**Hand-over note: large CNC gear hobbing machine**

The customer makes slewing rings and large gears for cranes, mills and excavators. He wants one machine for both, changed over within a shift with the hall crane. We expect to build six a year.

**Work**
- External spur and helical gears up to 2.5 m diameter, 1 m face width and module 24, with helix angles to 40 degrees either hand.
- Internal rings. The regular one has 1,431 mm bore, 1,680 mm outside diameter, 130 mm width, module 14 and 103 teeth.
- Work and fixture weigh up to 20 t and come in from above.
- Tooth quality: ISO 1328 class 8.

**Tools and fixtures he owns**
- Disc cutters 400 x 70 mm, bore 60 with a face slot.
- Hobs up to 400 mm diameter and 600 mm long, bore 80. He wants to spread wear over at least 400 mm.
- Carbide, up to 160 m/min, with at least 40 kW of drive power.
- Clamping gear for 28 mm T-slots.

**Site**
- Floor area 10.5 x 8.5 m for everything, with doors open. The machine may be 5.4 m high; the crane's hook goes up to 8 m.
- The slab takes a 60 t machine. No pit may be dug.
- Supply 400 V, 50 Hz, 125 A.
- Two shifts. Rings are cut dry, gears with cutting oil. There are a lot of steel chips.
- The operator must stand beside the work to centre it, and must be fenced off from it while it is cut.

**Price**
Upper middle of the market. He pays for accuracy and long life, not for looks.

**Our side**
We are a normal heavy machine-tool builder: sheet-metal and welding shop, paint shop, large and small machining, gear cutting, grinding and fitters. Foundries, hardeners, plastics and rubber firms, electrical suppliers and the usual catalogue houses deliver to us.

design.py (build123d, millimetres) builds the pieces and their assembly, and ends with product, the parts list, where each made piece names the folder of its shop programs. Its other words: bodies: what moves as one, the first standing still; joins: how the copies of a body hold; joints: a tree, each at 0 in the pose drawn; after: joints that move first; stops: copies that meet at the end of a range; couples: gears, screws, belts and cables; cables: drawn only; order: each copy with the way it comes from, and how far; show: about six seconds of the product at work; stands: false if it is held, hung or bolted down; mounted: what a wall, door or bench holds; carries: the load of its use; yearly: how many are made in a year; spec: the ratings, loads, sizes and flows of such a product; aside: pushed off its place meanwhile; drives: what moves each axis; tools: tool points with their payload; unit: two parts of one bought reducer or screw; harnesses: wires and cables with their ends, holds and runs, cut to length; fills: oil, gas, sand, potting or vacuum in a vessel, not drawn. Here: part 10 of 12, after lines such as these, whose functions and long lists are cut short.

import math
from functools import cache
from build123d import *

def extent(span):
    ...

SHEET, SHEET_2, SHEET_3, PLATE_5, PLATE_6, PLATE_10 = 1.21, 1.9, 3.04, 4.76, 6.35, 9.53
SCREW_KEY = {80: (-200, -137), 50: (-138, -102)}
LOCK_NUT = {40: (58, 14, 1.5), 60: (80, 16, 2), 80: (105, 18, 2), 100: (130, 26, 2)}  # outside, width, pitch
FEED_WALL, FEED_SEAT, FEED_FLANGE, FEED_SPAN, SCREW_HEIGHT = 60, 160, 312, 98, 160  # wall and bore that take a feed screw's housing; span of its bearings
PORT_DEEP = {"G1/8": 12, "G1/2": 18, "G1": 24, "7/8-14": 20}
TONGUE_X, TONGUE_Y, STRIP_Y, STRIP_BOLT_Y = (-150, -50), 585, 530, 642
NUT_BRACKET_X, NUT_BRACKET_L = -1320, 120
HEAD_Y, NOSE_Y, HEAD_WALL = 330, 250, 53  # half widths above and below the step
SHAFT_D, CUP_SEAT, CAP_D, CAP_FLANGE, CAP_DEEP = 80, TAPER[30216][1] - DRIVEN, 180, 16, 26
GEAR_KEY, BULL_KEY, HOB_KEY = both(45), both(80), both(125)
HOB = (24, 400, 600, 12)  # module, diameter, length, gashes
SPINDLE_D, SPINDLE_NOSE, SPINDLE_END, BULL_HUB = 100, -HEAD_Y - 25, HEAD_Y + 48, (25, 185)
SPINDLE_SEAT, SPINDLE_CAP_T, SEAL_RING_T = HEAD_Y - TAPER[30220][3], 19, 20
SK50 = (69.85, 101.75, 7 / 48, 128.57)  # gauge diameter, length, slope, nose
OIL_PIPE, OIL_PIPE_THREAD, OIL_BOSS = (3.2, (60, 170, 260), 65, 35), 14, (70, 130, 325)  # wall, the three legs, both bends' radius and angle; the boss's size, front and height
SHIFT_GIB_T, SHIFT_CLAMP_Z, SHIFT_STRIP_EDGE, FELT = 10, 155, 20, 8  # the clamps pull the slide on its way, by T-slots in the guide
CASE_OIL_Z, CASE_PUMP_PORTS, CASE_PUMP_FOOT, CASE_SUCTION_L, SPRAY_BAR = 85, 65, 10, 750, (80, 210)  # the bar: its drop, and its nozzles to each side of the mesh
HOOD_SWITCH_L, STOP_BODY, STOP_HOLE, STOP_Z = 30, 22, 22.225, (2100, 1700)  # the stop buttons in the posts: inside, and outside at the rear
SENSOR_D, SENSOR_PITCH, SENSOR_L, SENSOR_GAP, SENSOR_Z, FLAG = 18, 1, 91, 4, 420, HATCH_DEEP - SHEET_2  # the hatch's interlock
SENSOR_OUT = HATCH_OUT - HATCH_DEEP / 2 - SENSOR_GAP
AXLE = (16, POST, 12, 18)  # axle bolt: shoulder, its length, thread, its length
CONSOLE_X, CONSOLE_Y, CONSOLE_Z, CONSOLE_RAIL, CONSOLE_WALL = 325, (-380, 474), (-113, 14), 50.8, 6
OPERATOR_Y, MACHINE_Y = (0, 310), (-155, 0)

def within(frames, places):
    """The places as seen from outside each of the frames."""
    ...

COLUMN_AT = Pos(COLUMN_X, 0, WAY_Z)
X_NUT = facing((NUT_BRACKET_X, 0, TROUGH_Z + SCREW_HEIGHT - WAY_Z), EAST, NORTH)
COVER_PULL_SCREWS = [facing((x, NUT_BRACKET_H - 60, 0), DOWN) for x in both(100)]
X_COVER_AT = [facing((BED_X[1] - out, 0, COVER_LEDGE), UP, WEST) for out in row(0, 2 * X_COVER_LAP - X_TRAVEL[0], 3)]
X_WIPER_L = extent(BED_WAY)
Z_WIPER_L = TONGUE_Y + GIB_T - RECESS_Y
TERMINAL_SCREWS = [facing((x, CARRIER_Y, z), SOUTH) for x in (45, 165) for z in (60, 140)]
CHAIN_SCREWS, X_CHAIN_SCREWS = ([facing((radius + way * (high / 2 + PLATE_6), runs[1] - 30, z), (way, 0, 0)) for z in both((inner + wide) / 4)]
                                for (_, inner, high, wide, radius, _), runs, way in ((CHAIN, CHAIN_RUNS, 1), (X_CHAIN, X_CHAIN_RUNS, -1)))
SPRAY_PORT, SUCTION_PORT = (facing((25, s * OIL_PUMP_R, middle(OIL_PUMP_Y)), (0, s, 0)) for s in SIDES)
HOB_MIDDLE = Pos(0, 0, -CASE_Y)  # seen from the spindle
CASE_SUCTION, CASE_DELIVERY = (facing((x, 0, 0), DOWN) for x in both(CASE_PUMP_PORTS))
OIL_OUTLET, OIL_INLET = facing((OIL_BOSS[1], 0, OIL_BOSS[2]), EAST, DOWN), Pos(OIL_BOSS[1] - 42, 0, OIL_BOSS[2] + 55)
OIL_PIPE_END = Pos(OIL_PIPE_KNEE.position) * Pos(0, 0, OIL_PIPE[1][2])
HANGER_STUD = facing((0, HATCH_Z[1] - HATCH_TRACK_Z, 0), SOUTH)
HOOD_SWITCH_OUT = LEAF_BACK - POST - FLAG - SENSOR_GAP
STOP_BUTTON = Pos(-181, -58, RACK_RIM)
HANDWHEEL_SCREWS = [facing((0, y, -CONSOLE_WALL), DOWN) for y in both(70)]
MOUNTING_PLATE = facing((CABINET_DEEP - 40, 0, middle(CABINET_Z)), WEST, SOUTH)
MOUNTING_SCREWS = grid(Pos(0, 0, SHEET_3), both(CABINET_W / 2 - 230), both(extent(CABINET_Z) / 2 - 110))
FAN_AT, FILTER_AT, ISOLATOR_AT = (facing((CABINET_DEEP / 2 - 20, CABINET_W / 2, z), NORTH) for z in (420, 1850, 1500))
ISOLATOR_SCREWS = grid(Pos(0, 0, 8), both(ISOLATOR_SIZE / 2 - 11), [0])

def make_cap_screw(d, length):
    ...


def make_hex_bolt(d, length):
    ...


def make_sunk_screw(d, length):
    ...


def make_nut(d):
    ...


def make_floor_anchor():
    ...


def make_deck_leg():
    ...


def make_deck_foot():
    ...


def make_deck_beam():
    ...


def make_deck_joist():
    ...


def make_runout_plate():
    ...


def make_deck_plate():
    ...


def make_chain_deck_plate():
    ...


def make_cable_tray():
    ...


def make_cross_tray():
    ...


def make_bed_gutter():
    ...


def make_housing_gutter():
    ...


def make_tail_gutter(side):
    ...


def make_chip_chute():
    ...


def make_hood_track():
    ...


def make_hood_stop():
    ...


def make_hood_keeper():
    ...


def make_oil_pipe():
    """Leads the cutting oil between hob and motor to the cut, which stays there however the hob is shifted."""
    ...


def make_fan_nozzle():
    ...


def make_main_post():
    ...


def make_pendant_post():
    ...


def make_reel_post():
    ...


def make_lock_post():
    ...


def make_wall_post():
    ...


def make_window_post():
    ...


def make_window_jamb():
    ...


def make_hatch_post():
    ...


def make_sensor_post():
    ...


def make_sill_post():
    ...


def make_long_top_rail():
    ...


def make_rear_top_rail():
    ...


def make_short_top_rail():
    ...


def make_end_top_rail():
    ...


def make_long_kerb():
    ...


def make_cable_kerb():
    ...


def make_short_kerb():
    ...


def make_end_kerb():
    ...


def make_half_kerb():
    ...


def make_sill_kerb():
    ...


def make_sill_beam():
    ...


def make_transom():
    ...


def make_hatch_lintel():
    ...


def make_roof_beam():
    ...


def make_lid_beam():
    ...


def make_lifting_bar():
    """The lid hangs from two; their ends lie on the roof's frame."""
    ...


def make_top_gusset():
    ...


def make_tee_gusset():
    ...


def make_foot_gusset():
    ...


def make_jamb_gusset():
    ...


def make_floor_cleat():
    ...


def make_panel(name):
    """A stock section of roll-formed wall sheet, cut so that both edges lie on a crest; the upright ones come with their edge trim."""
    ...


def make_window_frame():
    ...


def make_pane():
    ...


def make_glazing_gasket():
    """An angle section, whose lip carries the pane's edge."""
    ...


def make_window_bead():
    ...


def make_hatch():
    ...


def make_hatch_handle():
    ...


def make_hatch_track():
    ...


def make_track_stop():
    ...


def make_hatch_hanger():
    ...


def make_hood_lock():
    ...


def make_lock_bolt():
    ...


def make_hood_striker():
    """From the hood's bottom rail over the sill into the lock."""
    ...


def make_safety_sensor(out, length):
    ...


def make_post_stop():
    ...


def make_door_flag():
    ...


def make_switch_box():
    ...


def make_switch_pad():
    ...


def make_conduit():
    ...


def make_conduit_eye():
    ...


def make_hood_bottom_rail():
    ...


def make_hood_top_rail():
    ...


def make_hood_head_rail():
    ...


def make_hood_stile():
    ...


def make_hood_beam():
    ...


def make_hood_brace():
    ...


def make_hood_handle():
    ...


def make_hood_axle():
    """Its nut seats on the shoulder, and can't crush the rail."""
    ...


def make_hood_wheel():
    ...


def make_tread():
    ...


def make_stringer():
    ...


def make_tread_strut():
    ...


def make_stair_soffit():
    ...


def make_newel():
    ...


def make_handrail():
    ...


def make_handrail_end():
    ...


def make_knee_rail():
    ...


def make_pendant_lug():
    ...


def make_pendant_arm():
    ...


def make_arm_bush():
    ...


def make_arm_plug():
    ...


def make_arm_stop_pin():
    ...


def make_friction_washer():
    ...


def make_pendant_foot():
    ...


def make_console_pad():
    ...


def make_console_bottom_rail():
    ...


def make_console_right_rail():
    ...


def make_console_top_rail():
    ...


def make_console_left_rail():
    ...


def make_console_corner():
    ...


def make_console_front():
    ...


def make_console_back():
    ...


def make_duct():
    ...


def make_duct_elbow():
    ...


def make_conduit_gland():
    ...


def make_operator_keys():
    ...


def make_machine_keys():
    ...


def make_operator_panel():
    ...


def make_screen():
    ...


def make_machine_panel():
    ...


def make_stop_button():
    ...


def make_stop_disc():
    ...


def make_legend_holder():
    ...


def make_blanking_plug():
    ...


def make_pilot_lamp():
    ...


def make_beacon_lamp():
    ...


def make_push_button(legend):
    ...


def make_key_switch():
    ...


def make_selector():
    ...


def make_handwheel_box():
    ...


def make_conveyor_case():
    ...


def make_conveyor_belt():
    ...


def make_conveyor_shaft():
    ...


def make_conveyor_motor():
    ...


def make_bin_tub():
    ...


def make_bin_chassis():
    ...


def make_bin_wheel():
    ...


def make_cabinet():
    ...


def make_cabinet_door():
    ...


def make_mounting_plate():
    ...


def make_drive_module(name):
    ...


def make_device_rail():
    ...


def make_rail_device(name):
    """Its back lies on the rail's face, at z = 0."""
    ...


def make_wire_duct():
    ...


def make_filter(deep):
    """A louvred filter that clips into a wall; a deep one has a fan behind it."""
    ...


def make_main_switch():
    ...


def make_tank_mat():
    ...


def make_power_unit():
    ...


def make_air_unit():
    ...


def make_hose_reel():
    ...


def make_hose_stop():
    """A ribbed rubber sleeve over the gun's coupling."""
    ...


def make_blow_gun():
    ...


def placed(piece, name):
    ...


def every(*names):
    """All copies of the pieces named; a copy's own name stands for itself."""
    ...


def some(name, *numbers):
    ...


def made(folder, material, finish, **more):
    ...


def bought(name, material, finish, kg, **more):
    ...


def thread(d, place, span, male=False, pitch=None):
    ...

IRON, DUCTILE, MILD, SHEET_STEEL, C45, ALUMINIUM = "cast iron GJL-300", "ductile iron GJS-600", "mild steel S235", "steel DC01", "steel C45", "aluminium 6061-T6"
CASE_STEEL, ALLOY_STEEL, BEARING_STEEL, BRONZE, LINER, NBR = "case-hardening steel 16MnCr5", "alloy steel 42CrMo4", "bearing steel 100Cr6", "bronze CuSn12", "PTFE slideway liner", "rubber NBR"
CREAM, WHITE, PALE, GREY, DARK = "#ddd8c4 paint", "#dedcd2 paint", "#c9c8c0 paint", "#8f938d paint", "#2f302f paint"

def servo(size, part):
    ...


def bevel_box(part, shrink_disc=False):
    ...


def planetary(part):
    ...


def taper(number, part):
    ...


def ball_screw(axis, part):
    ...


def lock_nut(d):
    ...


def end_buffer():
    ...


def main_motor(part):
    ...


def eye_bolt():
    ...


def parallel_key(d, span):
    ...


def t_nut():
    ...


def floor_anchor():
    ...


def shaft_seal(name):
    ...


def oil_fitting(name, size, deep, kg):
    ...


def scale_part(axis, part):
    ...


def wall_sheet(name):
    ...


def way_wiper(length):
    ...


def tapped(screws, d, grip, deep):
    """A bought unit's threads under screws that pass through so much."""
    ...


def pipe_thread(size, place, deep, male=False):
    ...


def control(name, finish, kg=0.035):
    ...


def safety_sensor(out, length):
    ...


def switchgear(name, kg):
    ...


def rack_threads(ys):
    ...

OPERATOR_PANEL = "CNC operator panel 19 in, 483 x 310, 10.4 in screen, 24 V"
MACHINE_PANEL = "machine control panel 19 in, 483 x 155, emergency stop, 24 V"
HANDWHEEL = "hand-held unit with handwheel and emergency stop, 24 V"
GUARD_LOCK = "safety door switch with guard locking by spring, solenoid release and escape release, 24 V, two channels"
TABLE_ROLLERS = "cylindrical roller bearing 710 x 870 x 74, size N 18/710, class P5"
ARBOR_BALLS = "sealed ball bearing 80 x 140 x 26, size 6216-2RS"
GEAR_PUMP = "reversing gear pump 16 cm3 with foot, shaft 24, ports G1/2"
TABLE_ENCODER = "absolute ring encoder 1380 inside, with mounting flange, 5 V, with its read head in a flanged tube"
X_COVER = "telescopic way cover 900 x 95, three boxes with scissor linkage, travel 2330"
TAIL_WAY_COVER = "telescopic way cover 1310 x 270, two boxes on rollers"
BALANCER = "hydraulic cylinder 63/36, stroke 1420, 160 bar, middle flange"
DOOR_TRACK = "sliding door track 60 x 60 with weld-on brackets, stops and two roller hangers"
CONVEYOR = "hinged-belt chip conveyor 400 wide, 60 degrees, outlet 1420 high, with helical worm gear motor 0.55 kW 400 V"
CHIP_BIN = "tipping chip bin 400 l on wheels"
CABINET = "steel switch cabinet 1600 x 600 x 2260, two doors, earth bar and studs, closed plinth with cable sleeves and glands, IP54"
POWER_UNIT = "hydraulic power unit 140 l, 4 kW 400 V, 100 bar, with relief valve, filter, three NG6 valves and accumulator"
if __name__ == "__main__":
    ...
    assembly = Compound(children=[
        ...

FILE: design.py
        *placed(make_oil_pipe(), "Oil pipe"),  # Oil pipe
        *placed(make_fan_nozzle(), "Fan nozzle"),  # Fan nozzle
        *placed(make_deck_foot(), "Deck foot"),  # Deck foot
        *placed(make_deck_leg(), "Deck leg"),  # Deck leg
        *placed(make_deck_beam(), "Deck beam"),  # Deck beam
        *placed(make_deck_joist(), "Deck joist"),  # Deck joist
        *placed(make_deck_plate(), "Deck plate"),  # Deck plate
        *placed(make_chain_deck_plate(), "Chain deck plate"),  # Chain deck plate
        *placed(make_runout_plate(), "Runout plate"),  # Runout plate
        *placed(make_cable_tray(), "Cable tray"),  # Cable tray
        *placed(make_cross_tray(), "Cross tray"),  # Cross tray
        *placed(make_bed_gutter(), "Bed gutter"),  # Bed gutter
        *placed(make_housing_gutter(), "Housing gutter"),  # Housing gutter
        *placed(make_tail_gutter(-1), "Tail gutter"),  # Tail gutter
        *placed(make_tail_gutter(1), "Rear tail gutter"),  # Rear tail gutter
        *placed(make_chip_chute(), "Chip chute"),  # Chip chute
        *placed(make_hood_track(), "Hood track"),  # Hood track
        *placed(make_hood_stop(), "Hood stop"),  # Hood stop
        *placed(make_hood_keeper(), "Hood keeper"),  # Hood keeper
        *placed(make_conveyor_case(), "Conveyor case"),  # Conveyor case
        *placed(make_conveyor_belt(), "Conveyor belt"),  # Conveyor belt
        *placed(make_conveyor_motor(), "Conveyor motor"),  # Conveyor motor
        *placed(make_conveyor_shaft(), "Conveyor motor shaft"),  # Conveyor motor shaft
        *placed(make_bin_tub(), "Bin tub"),  # Bin tub
        *placed(make_bin_chassis(), "Bin chassis"),  # Bin chassis
        *placed(make_bin_wheel(), "Bin wheel"),  # Bin wheel
        *placed(make_hood_bottom_rail(), "Hood bottom rail"),  # Hood bottom rail
        *placed(make_hood_top_rail(), "Hood top rail"),  # Hood top rail
        *placed(make_hood_head_rail(), "Hood head rail"),  # Hood head rail
        *placed(make_hood_stile(), "Hood stile"),  # Hood stile
        *placed(make_transom(), "Transom"),  # Transom
        *placed(make_hood_beam(), "Hood beam"),  # Hood beam
        *placed(make_hood_brace(), "Hood brace"),  # Hood brace
        *placed(make_panel("Hood panel"), "Hood panel"),  # Hood panel
        *placed(make_panel("Hood skirt"), "Hood skirt"),  # Hood skirt
        *placed(make_panel("Hood roof panel"), "Hood roof panel"),  # Hood roof panel
        *placed(make_window_frame(), "Window frame"),  # Window frame
        *placed(make_pane(), "Pane"),  # Pane
        *placed(make_glazing_gasket(), "Glazing gasket"),  # Glazing gasket
        *placed(make_window_bead(), "Window bead"),  # Window bead
        *placed(make_hood_handle(), "Hood handle"),  # Hood handle
        *placed(make_hood_striker(), "Hood striker"),  # Hood striker
        *placed(make_door_flag(), "Door flag"),  # Door flag
        *placed(make_newel(), "Newel"),  # Newel
        *placed(make_hood_wheel(), "Hood wheel"),  # Hood wheel
        *placed(make_hood_axle(), "Hood axle"),  # Hood axle
        *placed(make_main_post(), "Main post"),  # Main post
        *placed(make_pendant_post(), "Pendant post"),  # Pendant post
        *placed(make_reel_post(), "Reel post"),  # Reel post
        *placed(make_lock_post(), "Lock post"),  # Lock post
        *placed(make_wall_post(), "Wall post"),  # Wall post
        *placed(make_window_jamb(), "Window jamb"),  # Window jamb
        *placed(make_window_post(), "Window post"),  # Window post
        *placed(make_hatch_post(), "Hatch post"),  # Hatch post
        *placed(make_sensor_post(), "Sensor post"),  # Sensor post
        *placed(make_sill_post(), "Sill post"),  # Sill post
        *placed(make_long_top_rail(), "Long top rail"),  # Long top rail
        *placed(make_rear_top_rail(), "Rear top rail"),  # Rear top rail
        *placed(make_short_top_rail(), "Short top rail"),  # Short top rail
        *placed(make_end_top_rail(), "End top rail"),  # End top rail
        *placed(make_long_kerb(), "Long kerb"),  # Long kerb
        *placed(make_cable_kerb(), "Cable kerb"),  # Cable kerb
        *placed(make_short_kerb(), "Short kerb"),  # Short kerb
        *placed(make_end_kerb(), "End kerb"),  # End kerb
        *placed(make_half_kerb(), "Half kerb"),  # Half kerb
        *placed(make_sill_kerb(), "Sill kerb"),  # Sill kerb
        *placed(make_sill_beam(), "Sill beam"),  # Sill beam
        *placed(make_hatch_lintel(), "Hatch lintel"),  # Hatch lintel
        *placed(make_roof_beam(), "Roof beam"),  # Roof beam
        *placed(make_lid_beam(), "Lid beam"),  # Lid beam
        *placed(make_lifting_bar(), "Lifting bar"),  # Lifting bar
        *placed(make_top_gusset(), "Top gusset"),  # Top gusset
        *placed(make_tee_gusset(), "Tee gusset"),  # Tee gusset
        *placed(make_foot_gusset(), "Foot gusset"),  # Foot gusset
        *placed(make_jamb_gusset(), "Jamb gusset"),  # Jamb gusset
        *placed(make_floor_cleat(), "Floor cleat"),  # Floor cleat
        *placed(make_panel("Wide panel"), "Wide panel"),  # Wide panel
        *placed(make_panel("Outer panel"), "Outer panel"),  # Outer panel
        *placed(make_panel("Narrow panel"), "Narrow panel"),  # Narrow panel
        *placed(make_panel("Gable panel"), "Gable panel"),  # Gable panel
        *placed(make_panel("Upper panel"), "Upper panel"),  # Upper panel
        *placed(make_panel("Lower panel"), "Lower panel"),  # Lower panel
        *placed(make_panel("Wide sill panel"), "Wide sill panel"),  # Wide sill panel
        *placed(make_panel("Middle sill panel"), "Middle sill panel"),  # Middle sill panel
        *placed(make_panel("Hatch side panel"), "Hatch side panel"),  # Hatch side panel
        *placed(make_panel("Wide roof panel"), "Wide roof panel"),  # Wide roof panel
        *placed(make_panel("Outer roof panel"), "Outer roof panel"),  # Outer roof panel
        *placed(make_panel("Narrow roof panel"), "Narrow roof panel"),  # Narrow roof panel
        *placed(make_hatch(), "Hatch"),  # Hatch
        *placed(make_panel("Hatch panel"), "Hatch panel"),  # Hatch panel
        *placed(make_hatch_handle(), "Hatch handle"),  # Hatch handle
        *placed(make_safety_sensor(SENSOR_OUT, SENSOR_L), "Hatch sensor"),  # Hatch sensor
        *placed(make_hatch_track(), "Hatch track"),  # Hatch track
        *placed(make_track_stop(), "Track stop"),  # Track stop
        *placed(make_hatch_hanger(), "Hatch hanger"),  # Hatch hanger
        *placed(make_hood_lock(), "Hood lock"),  # Hood lock
        *placed(make_lock_bolt(), "Hood lock bolt"),  # Hood lock bolt
        *placed(make_switch_pad(), "Switch pad"),  # Switch pad
        *placed(make_switch_box(), "Junction box"),  # Junction box
        *placed(make_safety_sensor(HOOD_SWITCH_OUT, HOOD_SWITCH_L), "Hood switch"),  # Hood switch
        *placed(make_conduit(), "Conduit"),  # Conduit
        *placed(make_conduit_eye(), "Conduit eye"),  # Conduit eye
        *placed(make_post_stop(), "Post stop"),  # Post stop
        *placed(make_stringer(), "Stringer"),  # Stringer
        *placed(make_tread_strut(), "Tread strut"),  # Tread strut
        *placed(make_tread(), "Tread"),  # Tread
        *placed(make_stair_soffit(), "Stair soffit"),  # Stair soffit
        *placed(make_handrail(), "Handrail"),  # Handrail
        *placed(make_handrail_end(), "Handrail end"),  # Handrail end
        *placed(make_knee_rail(), "Knee rail"),  # Knee rail
        *placed(make_pendant_lug(), "Pendant lug"),  # Pendant lug
        *placed(make_duct(), "Duct"),  # Duct
        *placed(make_duct_elbow(), "Duct elbow"),  # Duct elbow
        *placed(make_pendant_arm(), "Pendant arm"),  # Pendant arm
        *placed(make_arm_bush(), "Arm bush"),  # Arm bush
        *placed(make_arm_plug(), "Arm plug"),  # Arm plug
        *placed(make_arm_stop_pin(), "Arm stop pin"),  # Arm stop pin
        *placed(make_friction_washer(), "Friction washer"),  # Friction washer
        *placed(make_console_pad(), "Console pad"),  # Console pad
        *placed(make_pendant_foot(), "Pendant foot"),  # Pendant foot
        *placed(make_console_bottom_rail(), "Console bottom rail"),  # Console bottom rail
        *placed(make_console_right_rail(), "Console right rail"),  # Console right rail
        *placed(make_console_top_rail(), "Console top rail"),  # Console top rail
        *placed(make_console_left_rail(), "Console left rail"),  # Console left rail
        *placed(make_console_corner(), "Console corner"),  # Console corner
        *placed(make_console_front(), "Console front"),  # Console front
        *placed(make_console_back(), "Console back"),  # Console back
        *placed(make_operator_panel(), "Operator panel"),  # Operator panel
        *placed(make_operator_keys(), "Operator keys"),  # Operator keys
        *placed(make_screen(), "Screen"),  # Screen
        *placed(make_machine_panel(), "Machine panel"),  # Machine panel
        *placed(make_machine_keys(), "Machine keys"),  # Machine keys
        *placed(make_stop_button(), "Emergency stop"),  # Emergency stop
        *placed(make_stop_disc(), "Emergency stop disc"),  # Emergency stop disc
        *placed(make_cap_screw(4, 10), "Panel screw"),  # Panel screw
        *placed(make_legend_holder(), "Legend holder"),  # Legend holder
        *placed(make_blanking_plug(), "Blanking plug"),  # Blanking plug
        *placed(make_pilot_lamp(), "White lamp"),  # White lamp
        *placed(make_pilot_lamp(), "Red lamp"),  # Red lamp
        *placed(make_pilot_lamp(), "Green lamp"),  # Green lamp
        *placed(make_beacon_lamp(), "Door lamp"),  # Door lamp
        *placed(make_push_button(False), "White button"),  # White button
        *placed(make_push_button(False), "Red button"),  # Red button
        *placed(make_push_button(True), "Black button"),  # Black button
        *placed(make_key_switch(), "Key switch"),  # Key switch
        *placed(make_selector(), "Selector switch"),  # Selector switch
        *placed(make_handwheel_box(), "Handwheel box"),  # Handwheel box
        *placed(make_stop_button(), "Handwheel stop"),  # Handwheel stop
        *placed(make_conduit_gland(), "Conduit gland"),  # Conduit gland
        *placed(make_cabinet(), "Cabinet"),  # Cabinet
        *placed(make_cabinet_door(), "Cabinet door"),  # Cabinet door
        *placed(make_mounting_plate(), "Mounting plate"),  # Mounting plate
        *placed(make_drive_module("Supply module"), "Supply module"),  # Supply module
        *placed(make_drive_module("Spindle drive"), "Spindle drive"),  # Spindle drive
        *placed(make_drive_module("Servo drive"), "Servo drive"),  # Servo drive
        *placed(make_device_rail(), "Device rail"),  # Device rail
        *placed(make_wire_duct(), "Wire duct"),  # Wire duct
        *placed(make_rail_device("Main breaker"), "Main breaker"),  # Main breaker
        *placed(make_rail_device("Line contactor"), "Line contactor"),  # Line contactor
        *placed(make_rail_device("Control breaker"), "Control breaker"),  # Control breaker
        *placed(make_rail_device("Control supply"), "Control supply"),  # Control supply
        *placed(make_rail_device("Safety relay"), "Safety relay"),  # Safety relay
        *placed(make_rail_device("Controller"), "Controller"),  # Controller
        *placed(make_rail_device("Terminal strip"), "Terminal strip"),  # Terminal strip
        *placed(make_rail_device("Motor starter"), "Motor starter"),  # Motor starter
        *placed(make_main_switch(), "Main switch"),  # Main switch
        *placed(make_filter(130), "Cabinet fan"),  # Cabinet fan
        *placed(make_filter(25), "Cabinet filter"),  # Cabinet filter
        *placed(make_power_unit(), "Power unit"),  # Power unit
        *placed(make_tank_mat(), "Tank mat"),  # Tank mat
        *placed(make_air_unit(), "Air unit"),  # Air unit
        *placed(make_hose_reel(), "Hose reel"),  # Hose reel
        *placed(make_hose_stop(), "Hose stop"),  # Hose stop
        *placed(make_blow_gun(), "Blow gun"),  # Blow gun
        *placed(make_cap_screw(6, 16), "Cap screw M6x16"),  # Cap screw M6x16
        *placed(make_cap_screw(6, 50), "Cap screw M6x50"),  # Cap screw M6x50
        *placed(make_cap_screw(8, 16), "Cap screw M8x16"),  # Cap screw M8x16
        *placed(make_cap_screw(8, 25), "Cap screw M8x25"),  # Cap screw M8x25
        *placed(make_cap_screw(8, 55), "Cap screw M8x55"),  # Cap screw M8x55
        *placed(make_cap_screw(10, 35), "Cap screw M10x35"),  # Cap screw M10x35
        *placed(make_cap_screw(12, 45), "Cap screw M12x45"),  # Cap screw M12x45
        *placed(make_cap_screw(16, 65), "Cap screw M16x65"),  # Cap screw M16x65
        *placed(make_cap_screw(16, 100), "Cap screw M16x100"),  # Cap screw M16x100
        *placed(make_cap_screw(16, 120), "Cap screw M16x120"),  # Cap screw M16x120
        *placed(make_cap_screw(20, 70), "Cap screw M20x70"),  # Cap screw M20x70
        *placed(make_cap_screw(24, 90), "Cap screw M24x90"),  # Cap screw M24x90
        *placed(make_cap_screw(30, 80), "Cap screw M30x80"),  # Cap screw M30x80
        *placed(make_floor_anchor(), "Floor anchor"),  # Floor anchor
        *placed(make_hex_bolt(8, 16), "Hex bolt M8x16"),  # Hex bolt M8x16
        *placed(make_hex_bolt(24, 180), "Hex bolt M24x180"),  # Hex bolt M24x180
        *placed(make_hex_bolt(30, 110), "Hex bolt M30x110"),  # Hex bolt M30x110
        *placed(make_nut(12), "Nut M12"),  # Nut M12
        *placed(make_nut(24), "Nut M24"),  # Nut M24
        *placed(make_sunk_screw(6, 16), "Sunk screw M6x16"),  # Sunk screw M6x16
    ])

product = {
    "name": "Large CNC gear hobbing machine",
    "yearly": 6,
    "pieces": {
        # Beds and table housing
        "Table housing": made("table_housing", IRON, CREAM),
        "Column bed": made("column_bed", IRON, CREAM),
        "Tail bed": made("tail_bed", IRON, CREAM),
        "Levelling wedge": bought("levelling wedge 250 x 160 x 72, bolt-through, 120 kN", "cast iron", DARK, 17),
        "Foundation bolt": bought("foundation bolt M24 with nut and washer", "steel", "zinc steel", 0.75),
        "Bed dowel": {"bought": "ISO2338 20x90"},
        "Feed coupling": oil_fitting("straight stud coupling 15L with throttle", "G1/2", 14, 0.12),
        "Return coupling": oil_fitting("straight stud coupling 28L with strainer", "G1", 18, 0.28),
        "Reference switch": bought("precision reference switch 24 V, IP67", "aluminium", "#4a4038 paint", 0.9),
        "Oil glass": bought("oil flow glass 156 x 80", "aluminium and glass", DARK, 0.4),
        "Blanking bolt": {"bought": "ISO4017 M30x40"},
        # Table and its drive
        "Table": made("table", IRON, "grey steel"),
        "Track liner": made("track_liner", LINER, "#3f6f68 plastic"),
        "Wheel hub": made("wheel_hub", IRON, "cast iron"),
        "Index wheel": made("index_wheel", BRONZE, "bronze"),
        "Index wheel screw": {"bought": "ISO4762 M20x90"},
        "Table bearing outer": bought(TABLE_ROLLERS, BEARING_STEEL, "ground steel", 36),
        "Table bearing inner": bought(TABLE_ROLLERS, BEARING_STEEL, "ground steel", 58),
        "Table seal": shaft_seal("table"),
        "Encoder ring": bought(TABLE_ENCODER, "stainless steel", "bright steel", 15),
        "Encoder head": bought(TABLE_ENCODER, "aluminium", "aluminium", 1),
        "Index worm": made("index_worm", CASE_STEEL, "ground steel"),
        "Taper bearing cup": taper(30216, "cup"),
        "Taper bearing cone": taper(30216, "cone"),
        "Index sleeve": made("index_sleeve", IRON, "cast iron"),
        "Index shim": made("index_shim", SHEET_STEEL, "ground steel"),
        "Worm seal": shaft_seal("worm"),
        "Index sleeve cover": made("index_sleeve_cover", MILD, CREAM),
        "Index gearbox input": bevel_box("input", shrink_disc=True),
        "Cross shaft": made("cross_shaft", C45, "steel"),
        "Feed motor": servo("feed", "case"),
        "Feed motor shaft": servo("feed", "shaft"),
        "Bevel gearbox": bevel_box("case"),
        "Bevel gearbox output": bevel_box("output"),
        # Fixture and work
        "Fixture stand": made("fixture_stand", IRON, DARK),
        "Table T-nut": t_nut(),
        "Stand bolt": {"bought": "ISO4017 M24x80"},
        "Clamp bolt": bought("T-slot bolt DIN787 28, M24 x 220", "steel", "blackened steel", 1.05, threads=[thread(24, Pos(), (60, 192), male=True)]),
        "Clamp heel": made("clamp_heel", C45, "blackened steel"),
        "Clamp strap": made("clamp_strap", C45, "blackened steel"),
        "Work ring": bought("slewing ring 1680 x 1431 x 130, the customer's work", ALLOY_STEEL, "grey steel", 520, prop=True),
        # Column and radial feed
        "Column": made("column", IRON, CREAM),
        "Way liner": made("way_liner", LINER, "#3f6f68 plastic"),
        "Keep plate": made("keep_plate", C45, "ground steel"),
        "Column gib": made("column_gib", BRONZE, "bronze"),
        "Column gib screw": {"bought": "ISO4762 M10x65"},
        "X nut bracket": made("x_nut_bracket", C45, "blackened steel"),
        "X nut bracket screw": {"bought": "ISO4762 M20x120"},
        "X screw": ball_screw("x", "screw"),
        "X nut": ball_screw("x", "nut"),
        "Feed bearing housing": made("feed_bearing_housing", C45, "blackened steel"),
        "Feed bearing cup": taper(30212, "cup"),
        "Feed bearing cone": taper(30212, "cone"),
        "Grease plug": oil_fitting("screw plug with grease nipple DIN71412 A,", "G1/2", 12, 0.06),
        "Feed gearbox input": bevel_box("input"),
        "Screw end bracket": made("screw_end_bracket", C45, "blackened steel"),
        "End bearing outer": {"bought": "BEARING 6212"},
        "End bearing inner": {"bought": "BEARING 6212"},
        "X stop plate": made("x_stop_plate", MILD, CREAM),
        "End buffer": end_buffer(),
        "Bearing lock nut": lock_nut(60),
        "Gearbox key": parallel_key(55, SCREW_KEY[80]),
        "Shaft seal": shaft_seal("input"),
        "Spring clamp": bought("spring clamping cylinder 60 kN with hammer-head bolt, released at 100 bar", "steel", "blackened steel", 7),
        "X cover fixed box": bought(X_COVER, MILD, "steel", 31),
        "X cover middle box": bought(X_COVER, MILD, "steel", 30),
        "X cover moving box": bought(X_COVER, MILD, "steel", 34, threads=tapped(within(X_COVER_AT[2].inverse() * COLUMN_AT * X_NUT, COVER_PULL_SCREWS), 8, NUT_BRACKET_L, 12)),
        "X cover pull screw": {"bought": "ISO4762 M8x130"},
        "X wiper": way_wiper(X_WIPER_L),
        "X scale": scale_part("x", "housing"),
        "X scale head": scale_part("x", "head"),
        "X scale bracket": made("x_scale_bracket", MILD, "blackened steel"),
        "Metering unit": oil_fitting("oil metering unit 0.4 cm3", "G1/8", 8, 0.035),
        "Lube pump": bought("lubrication pump 4 L tank, 230 V, 20 bar", "aluminium and clear abs", "grey", 4),
        # Vertical slide and swivel
        "Vertical slide": made("vertical_slide", IRON, CREAM),
        "Slide gib": made("slide_gib", BRONZE, "bronze"),
        "Slide liner": made("slide_liner", LINER, "#3f6f68 plastic"),
        "Way strip": made("way_strip", C45, CREAM),
        "Way strip screw": {"bought": "ISO4762 M24x65"},
        "Column cap": made("column_cap", IRON, CREAM),
        "Column cap screw": {"bought": "ISO4762 M24x100"},
        "Z screw": ball_screw("z", "screw"),
        "Z nut": ball_screw("z", "nut"),
        "Z motor": servo("brake", "case"),
        "Z motor shaft": servo("brake", "shaft"),
        "Balance cylinder": bought(BALANCER, "steel", "black paint", 27),
        "Balance rod": bought(BALANCER, C45, "chrome", 13, threads=[thread(30, Pos(), (0, FEED_WALL + 35), male=True)]),
        "Balance rod nut": {"bought": "ISO4032 M30"},
        "Swivel plate": made("swivel_plate", IRON, CREAM),
        "Swivel wheel": made("swivel_wheel", "bronze CuAl10", "bronze"),
        "Swivel worm": made("swivel_worm", CASE_STEEL, "ground steel"),
        "Swivel bearing cup": taper(30210, "cup"),
        "Swivel bearing cone": taper(30210, "cone"),
        "Swivel sleeve": made("swivel_sleeve", C45, "blackened steel"),
        "Swivel shim": made("swivel_shim", SHEET_STEEL, "ground steel"),
        "Swivel sleeve cover": made("swivel_sleeve_cover", MILD, CREAM),
        "Planetary gearbox": planetary("case"),
        "Planetary gearbox shaft": planetary("shaft"),
        "Planetary gearbox hub": planetary("hub"),
        "Setting motor": servo("small", "case"),
        "Setting motor shaft": servo("small", "shaft"),
        "Swivel wheel cover": made("swivel_wheel_cover", SHEET_STEEL, CREAM),
        "Z wiper": bought(f"three-sided way wiper {extent(TONGUE_X)} x {Z_WIPER_L} for a square way", "rubber NBR on a steel back", "black rubber", 0.3),
        "Z scale": scale_part("z", "housing"),
        "Z scale head": scale_part("z", "head"),
        "Z scale bracket": made("z_scale_bracket", MILD, "blackened steel"),
        "Arm flange": made("arm_flange", MILD, CREAM),
        "Box arm": made("box_arm", MILD, CREAM),
        "Chain carrier": made("chain_carrier", MILD, CREAM),
        "Terminal box": bought("steel terminal box 740 x 370 x 200, IP65, with terminals and glands", SHEET_STEEL, CREAM, 22, threads=tapped(TERMINAL_SCREWS, 10, PLATE_10, 14)),
        "Gallows plate": made("gallows_plate", MILD, CREAM),
        "Gallows beam": made("gallows_beam", MILD, CREAM),
        "Gallows post": made("gallows_post", MILD, CREAM),
        "Chain anchor": made("chain_anchor", MILD, CREAM),
        "Drag chain": bought("drag chain 45 x 150 inside, R 150, travel 1400", "pa6 glass filled", "black plastic", 6, threads=tapped(CHAIN_SCREWS, 8, PLATE_6, 9.5)),
        "Cable riser": made("cable_riser", SHEET_STEEL, CREAM),
        "Chain arm": made("chain_arm", MILD, CREAM),
        "Oil valve": bought("solenoid valve 2/2 for cutting oil, G3/4, 10 bar, 24 V, shut without current, with self-sealing coupling", "brass", "brass", 1.3),
        "Relief rail": bought("perforated channel 28 x 20 x 2, 275 long", MILD, "zinc steel", 0.3),
        "Radial drag chain": bought("drag chain 56 x 200 inside, R 200, travel 2000", "pa6 glass filled", "black plastic", 8, threads=tapped(X_CHAIN_SCREWS, 8, PLATE_6, 12)),
        # Internal milling head, and the pieces that both heads have
        "Internal head": made("internal_head", DUCTILE, CREAM),
        "Input shaft": made("input_shaft", CASE_STEEL, "ground steel"),
        "Second shaft": made("second_shaft", CASE_STEEL, "ground steel"),
        "Second wheel": made("second_wheel", CASE_STEEL, "grey steel"),
        "Second spacer": made("second_spacer", C45, "steel"),
        "Third shaft": made("third_shaft", ALLOY_STEEL, "ground steel"),
        "Third wheel": made("third_wheel", CASE_STEEL, "grey steel"),
        "Third spacer": made("third_spacer", C45, "steel"),
        "Third pinion": made("third_pinion", CASE_STEEL, "grey steel"),
        "Idler": made("idler", CASE_STEEL, "grey steel"),
        "Idler bearing cup": taper(32310, "cup"),
        "Idler bearing cone": taper(32310, "cone"),
        "Idler pin": made("idler_pin", ALLOY_STEEL, "steel"),
        "Idler shim": made("idler_shim", SHEET_STEEL, "ground steel"),
        "Cutter spindle": made("cutter_spindle", CASE_STEEL, "ground steel"),
        "Spindle gear": made("spindle_gear", CASE_STEEL, "grey steel"),
        "Cutter bearing cup": taper(30313, "cup"),
        "Cutter bearing cone": taper(30313, "cone"),
        "Cutter arbor": made("cutter_arbor", CASE_STEEL, "ground steel"),
        "Arbor bearing outer": bought(ARBOR_BALLS, BEARING_STEEL, "ground steel", 0.6),
        "Arbor bearing inner": bought(ARBOR_BALLS, BEARING_STEEL, "ground steel", 0.85),
        "Cutter drawbolt": {"bought": "ISO4762 M24x200"},
        "Gashing cutter": bought("gear gashing cutter 400 x 70, bore 60 with face slot, module 14, carbide form inserts", "tool steel", "blackened steel", 48),
        "Gear key": parallel_key(SHAFT_D, GEAR_KEY),
        "Bearing cap": made("bearing_cap", C45, CREAM),
        "Cap shim": made("cap_shim", SHEET_STEEL, "ground steel"),
        "Motor ring": made("motor_ring", C45, DARK),
        "Main motor": main_motor("case"),
        "Main motor shaft": main_motor("shaft"),
        "Main motor screw": {"bought": "ISO4762 M16x45"},
        "Head cover": made("head_cover", MILD, CREAM),
        "Cover gasket": made("cover_gasket", NBR, "black rubber"),
        "Head cover screw": {"bought": "ISO10642 M10x35"},
        "Oil pump": bought(GEAR_PUMP, "cast iron", "grey steel", 4.2, threads=[pipe_thread("G1/2", place, PORT_DEEP["G1/2"]) for place in (SPRAY_PORT, SUCTION_PORT)]),
        "Oil pump shaft": bought(GEAR_PUMP, C45, "steel", 0.4),
        "Pump pinion": made("pump_pinion", CASE_STEEL, "steel"),
        "Suction pipe": oil_fitting("suction pipe 200 long with strainer,", "G1/2", OIL_PIPE_THREAD, 0.5),
        "Spray lance": oil_fitting("spray lance 535 long with angled full-cone nozzle 120 degrees,", "G1/2", OIL_PIPE_THREAD, 0.95),
        "Sight glass": bought("oil sight glass G1", "aluminium and glass", "blackened steel", 0.05, threads=[pipe_thread("G1", Pos(), 13, male=True)]),
        "Cutter seal": shaft_seal("cutter"),
        "Breather": oil_fitting("filler and breather plug", "G1/2", 9, 0.12),
        "Drain plug": oil_fitting("magnetic drain plug", "G1/2", 12, 0.07),
        "Head eye bolt": eye_bolt(),
        # Hob head on its stand
        "Head stand": made("head_stand", IRON, CREAM),
        "Tail cover inner box": bought(TAIL_WAY_COVER, MILD, "grey steel", 24),
        "Tail cover outer box": bought(TAIL_WAY_COVER, MILD, "grey steel", 29),
        "Hob head base": made("hob_head_base", IRON, CREAM, threads=[pipe_thread(size, place, PORT_DEEP[size]) for size, place in (("7/8-14", OIL_OUTLET), ("G1/2", OIL_INLET))]),
        "Shift slide": made("shift_slide", IRON, CREAM),
        "Shift strip": made("shift_strip", C45, "ground steel"),
        "Shift gib": made("shift_gib", BRONZE, "bronze"),
        "Shift wiper": bought(f"felt wiper strip {FELT} x {FELT}, oiled", "felt", "grey felt", 0.012),
        "Shift apron": made("shift_apron", SHEET_STEEL, CREAM),
        "Gear case lid": made("gear_case_lid", MILD, CREAM),
        "Case pump": bought("gear pump unit 5 l/min, 5 bar, with relief valve and motor 400 V 120 W, ports G1/2 in its foot", "aluminium and steel", "grey paint", 6.5,
                            threads=[pipe_thread("G1/2", place, PORT_DEEP["G1/2"]) for place in (CASE_SUCTION, CASE_DELIVERY)]),
        "Case suction pipe": oil_fitting(f"suction pipe {CASE_SUCTION_L} long with strainer,", "G1/2", OIL_PIPE_THREAD, 1.25),
        "Spray bar": oil_fitting("spray bar 460 long with three jet nozzles,", "G1/2", OIL_PIPE_THREAD, 1.2),
        "Flywheel": made("flywheel", C45, "steel"),
        "Hob spindle": made("hob_spindle", CASE_STEEL, "ground steel", threads=[thread(SPINDLE_D, Pos(), (HEAD_Y + SEAL_RING_T - 2, SPINDLE_END), True, LOCK_NUT[SPINDLE_D][2])]),
        "Bull wheel": made("bull_wheel", CASE_STEEL, "grey steel"),
        "Bull wheel key": parallel_key(SPINDLE_D, BULL_KEY),
        "Front spindle spacer": made("front_spindle_spacer", C45, "steel"),
        "Rear spindle spacer": made("rear_spindle_spacer", C45, "steel"),
        "Spindle bearing cup": taper(30220, "cup"),
        "Spindle bearing cone": taper(30220, "cone"),
        "Spindle lock nut": lock_nut(SPINDLE_D),
        "Seal ring": made("seal_ring", C45, "ground steel"),
        "Spindle seal": shaft_seal("spindle"),
        "Spindle cap": made("spindle_cap", C45, "blackened steel"),
        "Hob arbor": made("hob_arbor", CASE_STEEL, "ground steel", threads=[thread(24, Pos(0, 0, SPINDLE_NOSE + SK50[1]), (0, -47)), thread(SHAFT_D, HOB_MIDDLE, (-HOB[2] / 2 - 24, 2 - HOB[2] / 2), True, 2)]),
        "Hob": bought("gear hob module 24, 400 x 600, bore 80, one start, carbide inserts", "tool steel", "grey steel", 370),
        "Hob key": parallel_key(SHAFT_D, HOB_KEY),
        "Hob nut": lock_nut(SHAFT_D),
        "Drawbar": {"bought": "ROD M24x700"},
        "Arbor support": made("arbor_support", IRON, CREAM),
        "Arbor bush": made("arbor_bush", BRONZE, "bronze"),
        "Grease nipple": oil_fitting("grease nipple DIN71412 A", "G1/8", 6, 0.008),
        "Y screw": ball_screw("y", "screw"),
        "Y nut": ball_screw("y", "nut"),
        "Shift lantern": made("shift_lantern", C45, "blackened steel"),
        "Shift bearing cup": taper(30208, "cup"),
        "Shift bearing cone": taper(30208, "cone"),
        "Shift lock nut": lock_nut(40),
        "Shift screw seal": shaft_seal("shift"),
        "Y screw key": parallel_key(35, SCREW_KEY[50]),
        "Shift coupling": made("shift_coupling", C45, "blackened steel"),
        "Oil coupling": oil_fitting("straight stud coupling 18L with strainer", "G1/2", 14, 0.11),
        "Oil pipe": made("oil_pipe", MILD, "zinc steel", threads=[pipe_thread("7/8-14", place, OIL_PIPE_THREAD, male=True) for place in (Pos(), OIL_PIPE_END)]),
        "Fan nozzle": bought("fan nozzle 110 wide with side slot, 60 l/min, thread 7/8-14", "aluminium", "aluminium", 0.2, threads=[pipe_thread("7/8-14", Pos(), OIL_PIPE_THREAD - 2)]),
        # Decks, chip conveyor and bin
        "Deck foot": made("deck_foot", MILD, GREY),
        "Deck leg": made("deck_leg", MILD, GREY),
        "Deck beam": made("deck_beam", MILD, GREY),
        "Deck joist": made("deck_joist", MILD, GREY),

        "Deck plate": made("deck_plate", MILD, "#8d8a7c paint"),
        "Chain deck plate": made("chain_deck_plate", MILD, "#8d8a7c paint"),
        "Runout plate": made("runout_plate", MILD, "#8d8a7c paint"),
        "Cable tray": bought("perforated cable tray 400 x 60 x 1.5, 7 m", "galvanised steel DX51D", "zinc steel", 42),
        "Cross tray": bought("perforated cable tray 200 x 60 x 1.5, 3 m, with tee connector", "galvanised steel DX51D", "zinc steel", 11),
        "Bed gutter": made("bed_gutter", SHEET_STEEL, GREY),
        "Housing gutter": made("housing_gutter", SHEET_STEEL, GREY),
        "Tail gutter": made("tail_gutter", SHEET_STEEL, GREY),
        "Rear tail gutter": made("rear_tail_gutter", SHEET_STEEL, GREY),
        "Chip chute": made("chip_chute", SHEET_STEEL, GREY),
        "Hood track": made("hood_track", MILD, "steel"),
        "Hood stop": made("hood_stop", MILD, GREY),
        "Hood keeper": made("hood_keeper", MILD, WHITE),
        "Conveyor case": bought(CONVEYOR, MILD, "#17181a paint", 190),
        "Conveyor belt": bought(CONVEYOR, MILD, "grey steel", 120),
        "Conveyor motor": bought(CONVEYOR, "aluminium and steel", "#17181a paint", 19),
        "Conveyor motor shaft": bought(CONVEYOR, C45, "steel", 4),
        "Bin tub": bought(CHIP_BIN, MILD, "#1c5f86 paint", 70),
        "Bin chassis": bought(CHIP_BIN, MILD, "#1c5f86 paint", 45),
        "Bin wheel": bought(CHIP_BIN, "polyurethane", "#d8642a plastic", 2),
        # Hood
        "Hood bottom rail": made("hood_bottom_rail", MILD, WHITE),
        "Hood top rail": made("hood_top_rail", MILD, WHITE),
        "Hood head rail": made("hood_head_rail", MILD, WHITE),
        "Hood stile": made("hood_stile", MILD, WHITE),
        "Transom": made("transom", MILD, WHITE),
        "Hood beam": made("hood_beam", MILD, WHITE),
        "Hood brace": made("hood_brace", MILD, WHITE),
        "Hood panel": wall_sheet("Hood panel"),
        "Hood skirt": wall_sheet("Hood skirt"),
        "Hood roof panel": wall_sheet("Hood roof panel"),
        "Window frame": made("window_frame", SHEET_STEEL, WHITE),
        "Pane": made("pane", "PC", "clear"),
        "Glazing gasket": bought("glazing angle section 19 x 9.4 x 3, self-adhesive, 4.6 m", NBR, "black rubber", 0.42),
        "Window bead": made("window_bead", SHEET_STEEL, WHITE),
        "Hood handle": made("hood_handle", MILD, WHITE),
        "Hood striker": made("hood_striker", MILD, WHITE),
        "Door flag": made("door_flag", MILD, WHITE),
        "Newel": made("newel", MILD, WHITE),
        "Hood wheel": bought("grooved gate wheel 90 x 32 with ball bearings, bore 16, 400 kg", "steel", "zinc steel", 1.5),
        "Hood axle": bought("axle bolt of a gate wheel, shoulder 16 x 63.5, thread M12", "steel", "zinc steel", 0.15, threads=[thread(AXLE[2], Pos(0, 0, -AXLE[1]), (0, -AXLE[3]), male=True)]),
        # Walls, roof and hatch
        "Main post": made("main_post", MILD, WHITE),
        "Pendant post": made("pendant_post", MILD, WHITE),
        "Reel post": made("reel_post", MILD, WHITE),
        "Lock post": made("lock_post", MILD, WHITE),
        "Wall post": made("wall_post", MILD, WHITE),
        "Window jamb": made("window_jamb", MILD, WHITE),
        "Window post": made("window_post", MILD, WHITE),
        "Hatch post": made("hatch_post", MILD, WHITE),
        "Sensor post": made("sensor_post", MILD, WHITE),
        "Sill post": made("sill_post", MILD, WHITE),
        "Long top rail": made("long_top_rail", MILD, WHITE),
        "Rear top rail": made("rear_top_rail", MILD, WHITE),
        "Short top rail": made("short_top_rail", MILD, WHITE),
        "End top rail": made("end_top_rail", MILD, WHITE),
        "Long kerb": made("long_kerb", MILD, WHITE),
        "Cable kerb": made("cable_kerb", MILD, WHITE),
        "Short kerb": made("short_kerb", MILD, WHITE),
        "End kerb": made("end_kerb", MILD, WHITE),
        "Half kerb": made("half_kerb", MILD, WHITE),
        "Sill kerb": made("sill_kerb", MILD, WHITE),
        "Sill beam": made("sill_beam", MILD, WHITE),
        "Hatch lintel": made("hatch_lintel", MILD, WHITE),
        "Roof beam": made("roof_beam", MILD, WHITE),
        "Lid beam": made("lid_beam", MILD, WHITE),
        "Lifting bar": made("lifting_bar", MILD, WHITE),
        "Top gusset": made("top_gusset", MILD, WHITE),
        "Tee gusset": made("tee_gusset", MILD, WHITE),
        "Foot gusset": made("foot_gusset", MILD, WHITE),
        "Jamb gusset": made("jamb_gusset", MILD, WHITE),
        "Floor cleat": made("floor_cleat", MILD, WHITE),
        "Wide panel": wall_sheet("Wide panel"),
        "Outer panel": wall_sheet("Outer panel"),
        "Narrow panel": wall_sheet("Narrow panel"),
        "Gable panel": wall_sheet("Gable panel"),
        "Upper panel": wall_sheet("Upper panel"),
        "Lower panel": wall_sheet("Lower panel"),
        "Wide sill panel": wall_sheet("Wide sill panel"),
        "Middle sill panel": wall_sheet("Middle sill panel"),
        "Hatch side panel": wall_sheet("Hatch side panel"),
        "Wide roof panel": wall_sheet("Wide roof panel"),
        "Outer roof panel": wall_sheet("Outer roof panel"),
        "Narrow roof panel": wall_sheet("Narrow roof panel"),
        "Hatch": made("hatch", SHEET_STEEL, WHITE),
        "Hatch panel": wall_sheet("Hatch panel"),
        "Hatch handle": made("hatch_handle", MILD, WHITE),
        "Hatch sensor": safety_sensor(SENSOR_OUT, SENSOR_L),
        "Hatch track": bought(DOOR_TRACK, MILD, GREY, 19.7),
        "Track stop": bought(DOOR_TRACK, "steel", "zinc steel", 0.3),
        "Hatch hanger": bought(DOOR_TRACK, "steel", "zinc steel", 0.8, threads=[thread(12, HANGER_STUD, (0, 18), male=True)]),
        "Hood lock": bought(GUARD_LOCK, "pa6", "black plastic", 0.5),
        "Hood lock bolt": bought(GUARD_LOCK, "stainless steel", "stainless steel", 0.045),
        "Switch pad": made("switch_pad", MILD, WHITE),
        "Junction box": bought("sensor junction box 24 V with M12 socket", "pa6", "#6f7270 plastic", 0.2),
        "Hood switch": safety_sensor(HOOD_SWITCH_OUT, HOOD_SWITCH_L),
        "Conduit": made("conduit", MILD, GREY),
        "Conduit eye": made("conduit_eye", MILD, GREY),
        "Post stop": control("two-channel emergency stop button and disc, fitted from the front", "#d2262c plastic", 0.04),
        # Stairs
        "Stringer": made("stringer", MILD, WHITE),
        "Tread strut": made("tread_strut", MILD, WHITE),
        "Tread": made("tread", MILD, WHITE),
        "Stair soffit": made("stair_soffit", "galvanised steel DX51D", "zinc steel"),
        "Handrail": made("handrail", MILD, WHITE),
        "Handrail end": made("handrail_end", MILD, WHITE),
        "Knee rail": made("knee_rail", MILD, WHITE),
        # Pendant
        "Pendant lug": made("pendant_lug", MILD, WHITE),
        "Duct": made("duct", MILD, WHITE),
        "Duct elbow": made("duct_elbow", MILD, WHITE),
        "Pendant arm": made("pendant_arm", MILD, WHITE),
        "Arm bush": made("arm_bush", MILD, WHITE),
        "Arm plug": made("arm_plug", MILD, WHITE),
        "Arm stop pin": made("arm_stop_pin", MILD, "steel"),
        "Friction washer": made("friction_washer", BRONZE, "bronze"),
        "Console pad": made("console_pad", MILD, WHITE),
        "Pendant foot": made("pendant_foot", MILD, WHITE),
        "Console bottom rail": made("console_bottom_rail", ALUMINIUM, WHITE),
        "Console right rail": made("console_right_rail", ALUMINIUM, WHITE),
        "Console top rail": made("console_top_rail", ALUMINIUM, WHITE),
        "Console left rail": made("console_left_rail", ALUMINIUM, WHITE),
        "Console corner": made("console_corner", ALUMINIUM, WHITE),
        "Console front": made("console_front", ALUMINIUM, "#cfd2d4 paint"),
        "Console back": made("console_back", ALUMINIUM, WHITE),
        "Operator panel": bought(OPERATOR_PANEL, "abs", "#33312f plastic", 6.5, threads=rack_threads(OPERATOR_Y)),
        "Operator keys": bought(OPERATOR_PANEL, "abs", "#cfc9bc plastic", 0.25),
        "Screen": bought(OPERATOR_PANEL, "glass", "#4f9f62 plastic", 0.09),
        "Machine panel": bought(MACHINE_PANEL, "abs", "#33312f plastic", 1.8, threads=[thread(22, STOP_BUTTON, (0, -5.5), pitch=1.5), *rack_threads(MACHINE_Y)]),
        "Machine keys": bought(MACHINE_PANEL, "abs", "#cfc9bc plastic", 0.13),
        "Emergency stop": bought(MACHINE_PANEL, "pa6", "#d2262c plastic", 0.03, threads=[thread(22, Pos(), (1, -5), True, 1.5)]),
        "Emergency stop disc": bought(MACHINE_PANEL, "pa6", "#dcc81e plastic", 0.004),
        "Panel screw": {"bought": "ISO4762 M4x10"},
        "Legend holder": bought("legend holder 30 x 50 for 22 mm devices", "pa6", "black plastic", 0.003),
        "Blanking plug": control("blanking plug", "#2b2c30 plastic", 0.008),
        "White lamp": control("white pilot lamp 24 V", "#c9c6c8 plastic"),
        "Red lamp": control("red pilot lamp 24 V", "#7a1218 plastic"),
        "Green lamp": control("green pilot lamp 24 V", "#14a034 plastic"),
        "Door lamp": control("tall green pilot lamp 24 V", "#0f6b35 plastic"),
        "White button": control("lit white push button 24 V", "#d5d5dc plastic"),
        "Red button": control("red push button 24 V", "#b3231c plastic"),
        "Black button": control("black push button 24 V with legend holder", "black plastic"),
        "Key switch": control("key switch 24 V", "nickel", 0.06),
        "Selector switch": control("selector switch 24 V", "black plastic"),
        "Handwheel box": bought(HANDWHEEL, "abs", "#3a3836 plastic", 0.8, threads=[thread(6, screw, (-CONSOLE_WALL, -18)) for screw in HANDWHEEL_SCREWS]),
        "Handwheel stop": bought(HANDWHEEL, "pa6", "#d2262c plastic", 0.03),
        "Conduit gland": bought("clip-in conduit gland 40", "pa6", "light grey plastic", 0.03),
        # Cabinet and hydraulic unit
        "Cabinet": bought(CABINET, SHEET_STEEL, GREY, 190, threads=tapped(within(MOUNTING_PLATE, MOUNTING_SCREWS), 8, SHEET_3, 15) + tapped(within(ISOLATOR_AT, ISOLATOR_SCREWS), 6, 8, 14)),
        "Cabinet door": bought(CABINET, SHEET_STEEL, GREY, 30),
        "Mounting plate": made("mounting_plate", "galvanised steel DX51D", "zinc steel"),
        "Supply module": switchgear("regenerative supply module 80 kW, 400 V to 600 V DC, with line filter", 29),
        "Spindle drive": switchgear("spindle drive module 85 A, safe torque off", 13),
        "Servo drive": switchgear("two-axis servo drive module 2 x 25 A, brake outputs, safe torque off", 9),
        "Device rail": bought("top-hat rail 35 x 7.5, cut to 860", "steel", "zinc steel", 0.3),
        "Wire duct": bought("slotted wiring duct 60 x 80, cut to 840", "PVC", "grey plastic", 0.3),
        "Main breaker": switchgear("high-current breaker, three poles, 125 A 400 V, rail clip", 0.75),
        "Line contactor": switchgear("contactor 3-pole 95 A, coil 24 V DC, rail clip", 1.8),
        "Control breaker": switchgear("circuit breaker 3-pole C16 400 V, rail clip", 0.35),
        "Control supply": switchgear("rail power supply 24 V 20 A 480 W, 3 x 400 V, rail clip", 1.5),
        "Safety relay": switchgear("safety relay 24 V, two channels, rail clip", 0.2),
        "Controller": switchgear("CNC control unit with inputs and outputs, 24 V, rail clip", 1.4),
        "Terminal strip": switchgear("strip of 50 double-deck and earth terminals with bridges, each with a rail clip", 0.9),
        "Motor starter": switchgear("motor starter 400 V: breaker and contactor, coil 24 V DC, rail clip", 0.7),
        "Main switch": bought("lockable main switch, three poles, 125 A 400 V", "pa6", "#c8321e plastic", 1.6),
        "Cabinet fan": bought("clip-in filter fan 700 m3/h, 400 V", "abs", "light grey plastic", 4.3),
        "Cabinet filter": bought("clip-in outlet filter 323 x 323", "abs", "light grey plastic", 1.1),
        "Power unit": bought(POWER_UNIT, MILD, GREY, 155),
        "Tank mat": bought("vibration mat 700 x 460 x 10, nbr", "rubber", "black rubber", 3.5),
        "Air unit": bought("air service unit G3/8, 6 bar: lockable shut-off valve, filter, regulator and gauge", "aluminium", "grey plastic", 0.9),
        "Hose reel": bought("spring hose reel, 10 m of air hose 16 x 10", "pp", "#1c4f96 plastic", 7),
        "Hose stop": bought("hose stop and coupling guard for coupling 26", "rubber", "black rubber", 0.1),
        "Blow gun": bought("blow gun with quick coupling, 6 bar", "pa6", "#1c2f76 plastic", 0.15),
        # Shared fasteners
        "Cap screw M6x16": {"bought": "ISO4762 M6x16"},
        "Cap screw M6x50": {"bought": "ISO4762 M6x50"},
        "Cap screw M8x16": {"bought": "ISO4762 M8x16"},
        "Cap screw M8x25": {"bought": "ISO4762 M8x25"},
        "Cap screw M8x55": {"bought": "ISO4762 M8x55"},
        "Cap screw M10x35": {"bought": "ISO4762 M10x35"},
        "Cap screw M12x45": {"bought": "ISO4762 M12x45"},
        "Cap screw M16x65": {"bought": "ISO4762 M16x65"},
        "Cap screw M16x100": {"bought": "ISO4762 M16x100"},
        "Cap screw M16x120": {"bought": "ISO4762 M16x120"},
        "Cap screw M20x70": {"bought": "ISO4762 M20x70"},
        "Cap screw M24x90": {"bought": "ISO4762 M24x90"},
        "Cap screw M30x80": {"bought": "ISO4762 M30x80"},
        "Floor anchor": floor_anchor(),
        "Hex bolt M8x16": {"bought": "ISO4017 M8x16"},
        "Hex bolt M24x180": {"bought": "ISO4017 M24x180"},
        "Hex bolt M30x110": {"bought": "ISO4017 M30x110"},
        "Nut M12": {"bought": "ISO4032 M12"},
        "Nut M24": {"bought": "ISO4032 M24"},
        "Sunk screw M6x16": {"bought": "ISO10642 M6x16"},
    },
    "bodies": {
        "frame": [],
        "table": every("Table", "Track liner", "Wheel hub", "Hub screw", "Index wheel", "Index wheel screw", "Table bearing inner", "Encoder ring", "Fixture stand", "Table T-nut",
            "Stand bolt", "Clamp bolt", "Clamp heel", "Clamp strap", "Clamp nut", "Work ring"),
        "index worm": every("Index worm-1", "Index bearing cone-1", "Index bearing cone-2", "Index worm key-1", "Index gearbox output-1"),
        "damping worm": every("Index worm-2", "Index bearing cone-3", "Index bearing cone-4", "Index worm key-2", "Index gearbox output-2"),
        "c motor": every("Index gearbox input", "Index gearbox clamp screw", "Cross shaft", "C motor shaft"),
        "column": every("Column", "Way liner", "Keep plate", "Keep plate screw", "Column gib", "Column gib screw", "X nut bracket", "X nut bracket screw", "X nut", "X nut screw",
            "Feed bearing housing-2", "Feed screw seal-2", "Grease plug-2", "Feed bearing cup-3", "Feed bearing cup-4", "Feed gearbox-2", *some("Feed gearbox screw", *range(5, 9)), "Screw end bracket-2", "End bracket screw-3",
            "End bracket screw-4", "End bearing outer-2", "X cover moving box", "X cover pull screw", "X wiper", "X wiper screw", "X scale head", "X scale bracket", "X scale bracket screw",
            "X scale head screw", "X metering unit", "Lube pump", "Lube pump screw", "Way strip", "Way strip screw", "Column cap", "Column cap screw", "Z motor", "Z motor screw", "Z buffer",
            "Balance rod", "Balance rod nut", "Z scale", "Z scale screw", "Gallows plate", "Gallows screw", "Gallows beam", "Gallows post", "Chain anchor", "Drag chain", "Drag chain screw",
            "Cable riser", "Cable riser screw", "Chain arm", "Relief rail-1", "Relief rail-3", "Radial drag chain", "Radial chain screw"),
        "x screw": every("X screw", "Feed bearing cone-1", "Feed bearing cone-2", "Feed lock nut-1", "Feed screw key-1", "Feed gearbox output-1", "End bearing inner-1"),
        "z screw": every("Feed bearing cone-3", "Feed bearing cone-4", "Feed lock nut-2", "Feed screw key-2", "Feed gearbox output-2", "End bearing inner-2", "Z screw"),
        "x motor": every("Feed gearbox input-1", "Feed gearbox clamp screw-1", "X motor shaft"),
        "z motor": every("Feed gearbox input-2", "Feed gearbox clamp screw-2", "Z motor shaft"),
        "x cover": every("X cover middle box"),
        "slide": every("Vertical slide", "Slide liner", "Slide gib", "Slide gib screw", "Z nut", "Z nut screw", "Balance cylinder", "Balance screw", "Swivel bearing cup", "Swivel sleeve", "Swivel shim",
            "Swivel sleeve cover", "Swivel cover screw", "A gearbox", "A gearbox screw", "A motor", "A motor screw", "Swivel clamp", "Swivel clamp screw", "Swivel wheel cover",
            "Wheel cover screw", "Z wiper", "Z wiper screw", "Z scale head", "Z scale bracket", "Z scale bracket screw", "Z scale head screw", "Z metering unit", "Arm flange",
            "Arm flange screw", "Box arm", "Chain carrier", "Relief rail-2", "Terminal box", "Terminal box screw", "Oil valve", "Oil valve screw"),
        "head": every("Swivel plate", "Swivel wheel", "Swivel wheel screw", "Internal head", "Head bolt", "Idler bearing cone", "Idler pin", "Idler shim", "Idler pin screw", "Head bearing cup",
            *some("Bearing cap", *range(1, 8)), "Head cap screw", "Motor ring-1", *some("Motor ring screw", *range(1, 5)), "Main motor-1", *some("Main motor screw", *range(1, 9)),
            "Head cover", "Cover gasket", "Head cover screw", "Sight glass-1", "Cutter seal", "Input seal-1", "Breather-1", "Drain plug-1", *some("Head eye bolt", 1, 2), *some("Cap shim", 1, 2, 3, 4),
                      "Cutter bearing cup", "Arbor bearing outer", "Oil pump", "Oil pump screw", "Suction pipe", "Spray lance"),
        "oil pump": every("Oil pump shaft", "Pump pinion"),
        "swivel worm": every("Swivel worm", "Swivel bearing cone", "A gearbox shaft"),
        "a motor": every("A gearbox hub", "A gearbox clamp screw", "A motor shaft"),
        "input shaft": every("Input shaft-1", "Head bearing cone-1", "Head bearing cone-2", "Main motor shaft-1"),
        "hob input": every("Input shaft-2", "Main motor shaft-2", "Hob drive bearing cone-1", "Hob drive bearing cone-2"),
        "second shaft": every("Second shaft-1", "Second wheel-1", "Second spacer", "Gear key-1", "Head bearing cone-3", "Head bearing cone-4"),
        "hob second": every("Second shaft-2", "Second wheel-2", "Gear key-2", "Hob drive bearing cone-3", "Hob drive bearing cone-4", "Flywheel"),
        "third shaft": every("Third shaft", "Third wheel", "Third spacer", "Third pinion", "Head bearing cone-5", "Head bearing cone-6"),
        "idler": every("Idler", "Idler bearing cup"),
        "cutter": every("Cutter spindle", "Spindle gear", "Head bearing cone-7", "Cutter bearing cone", "Cutter lock nut", "Gashing cutter", "Cutter arbor", "Arbor bearing inner", "Cutter drawbolt"),
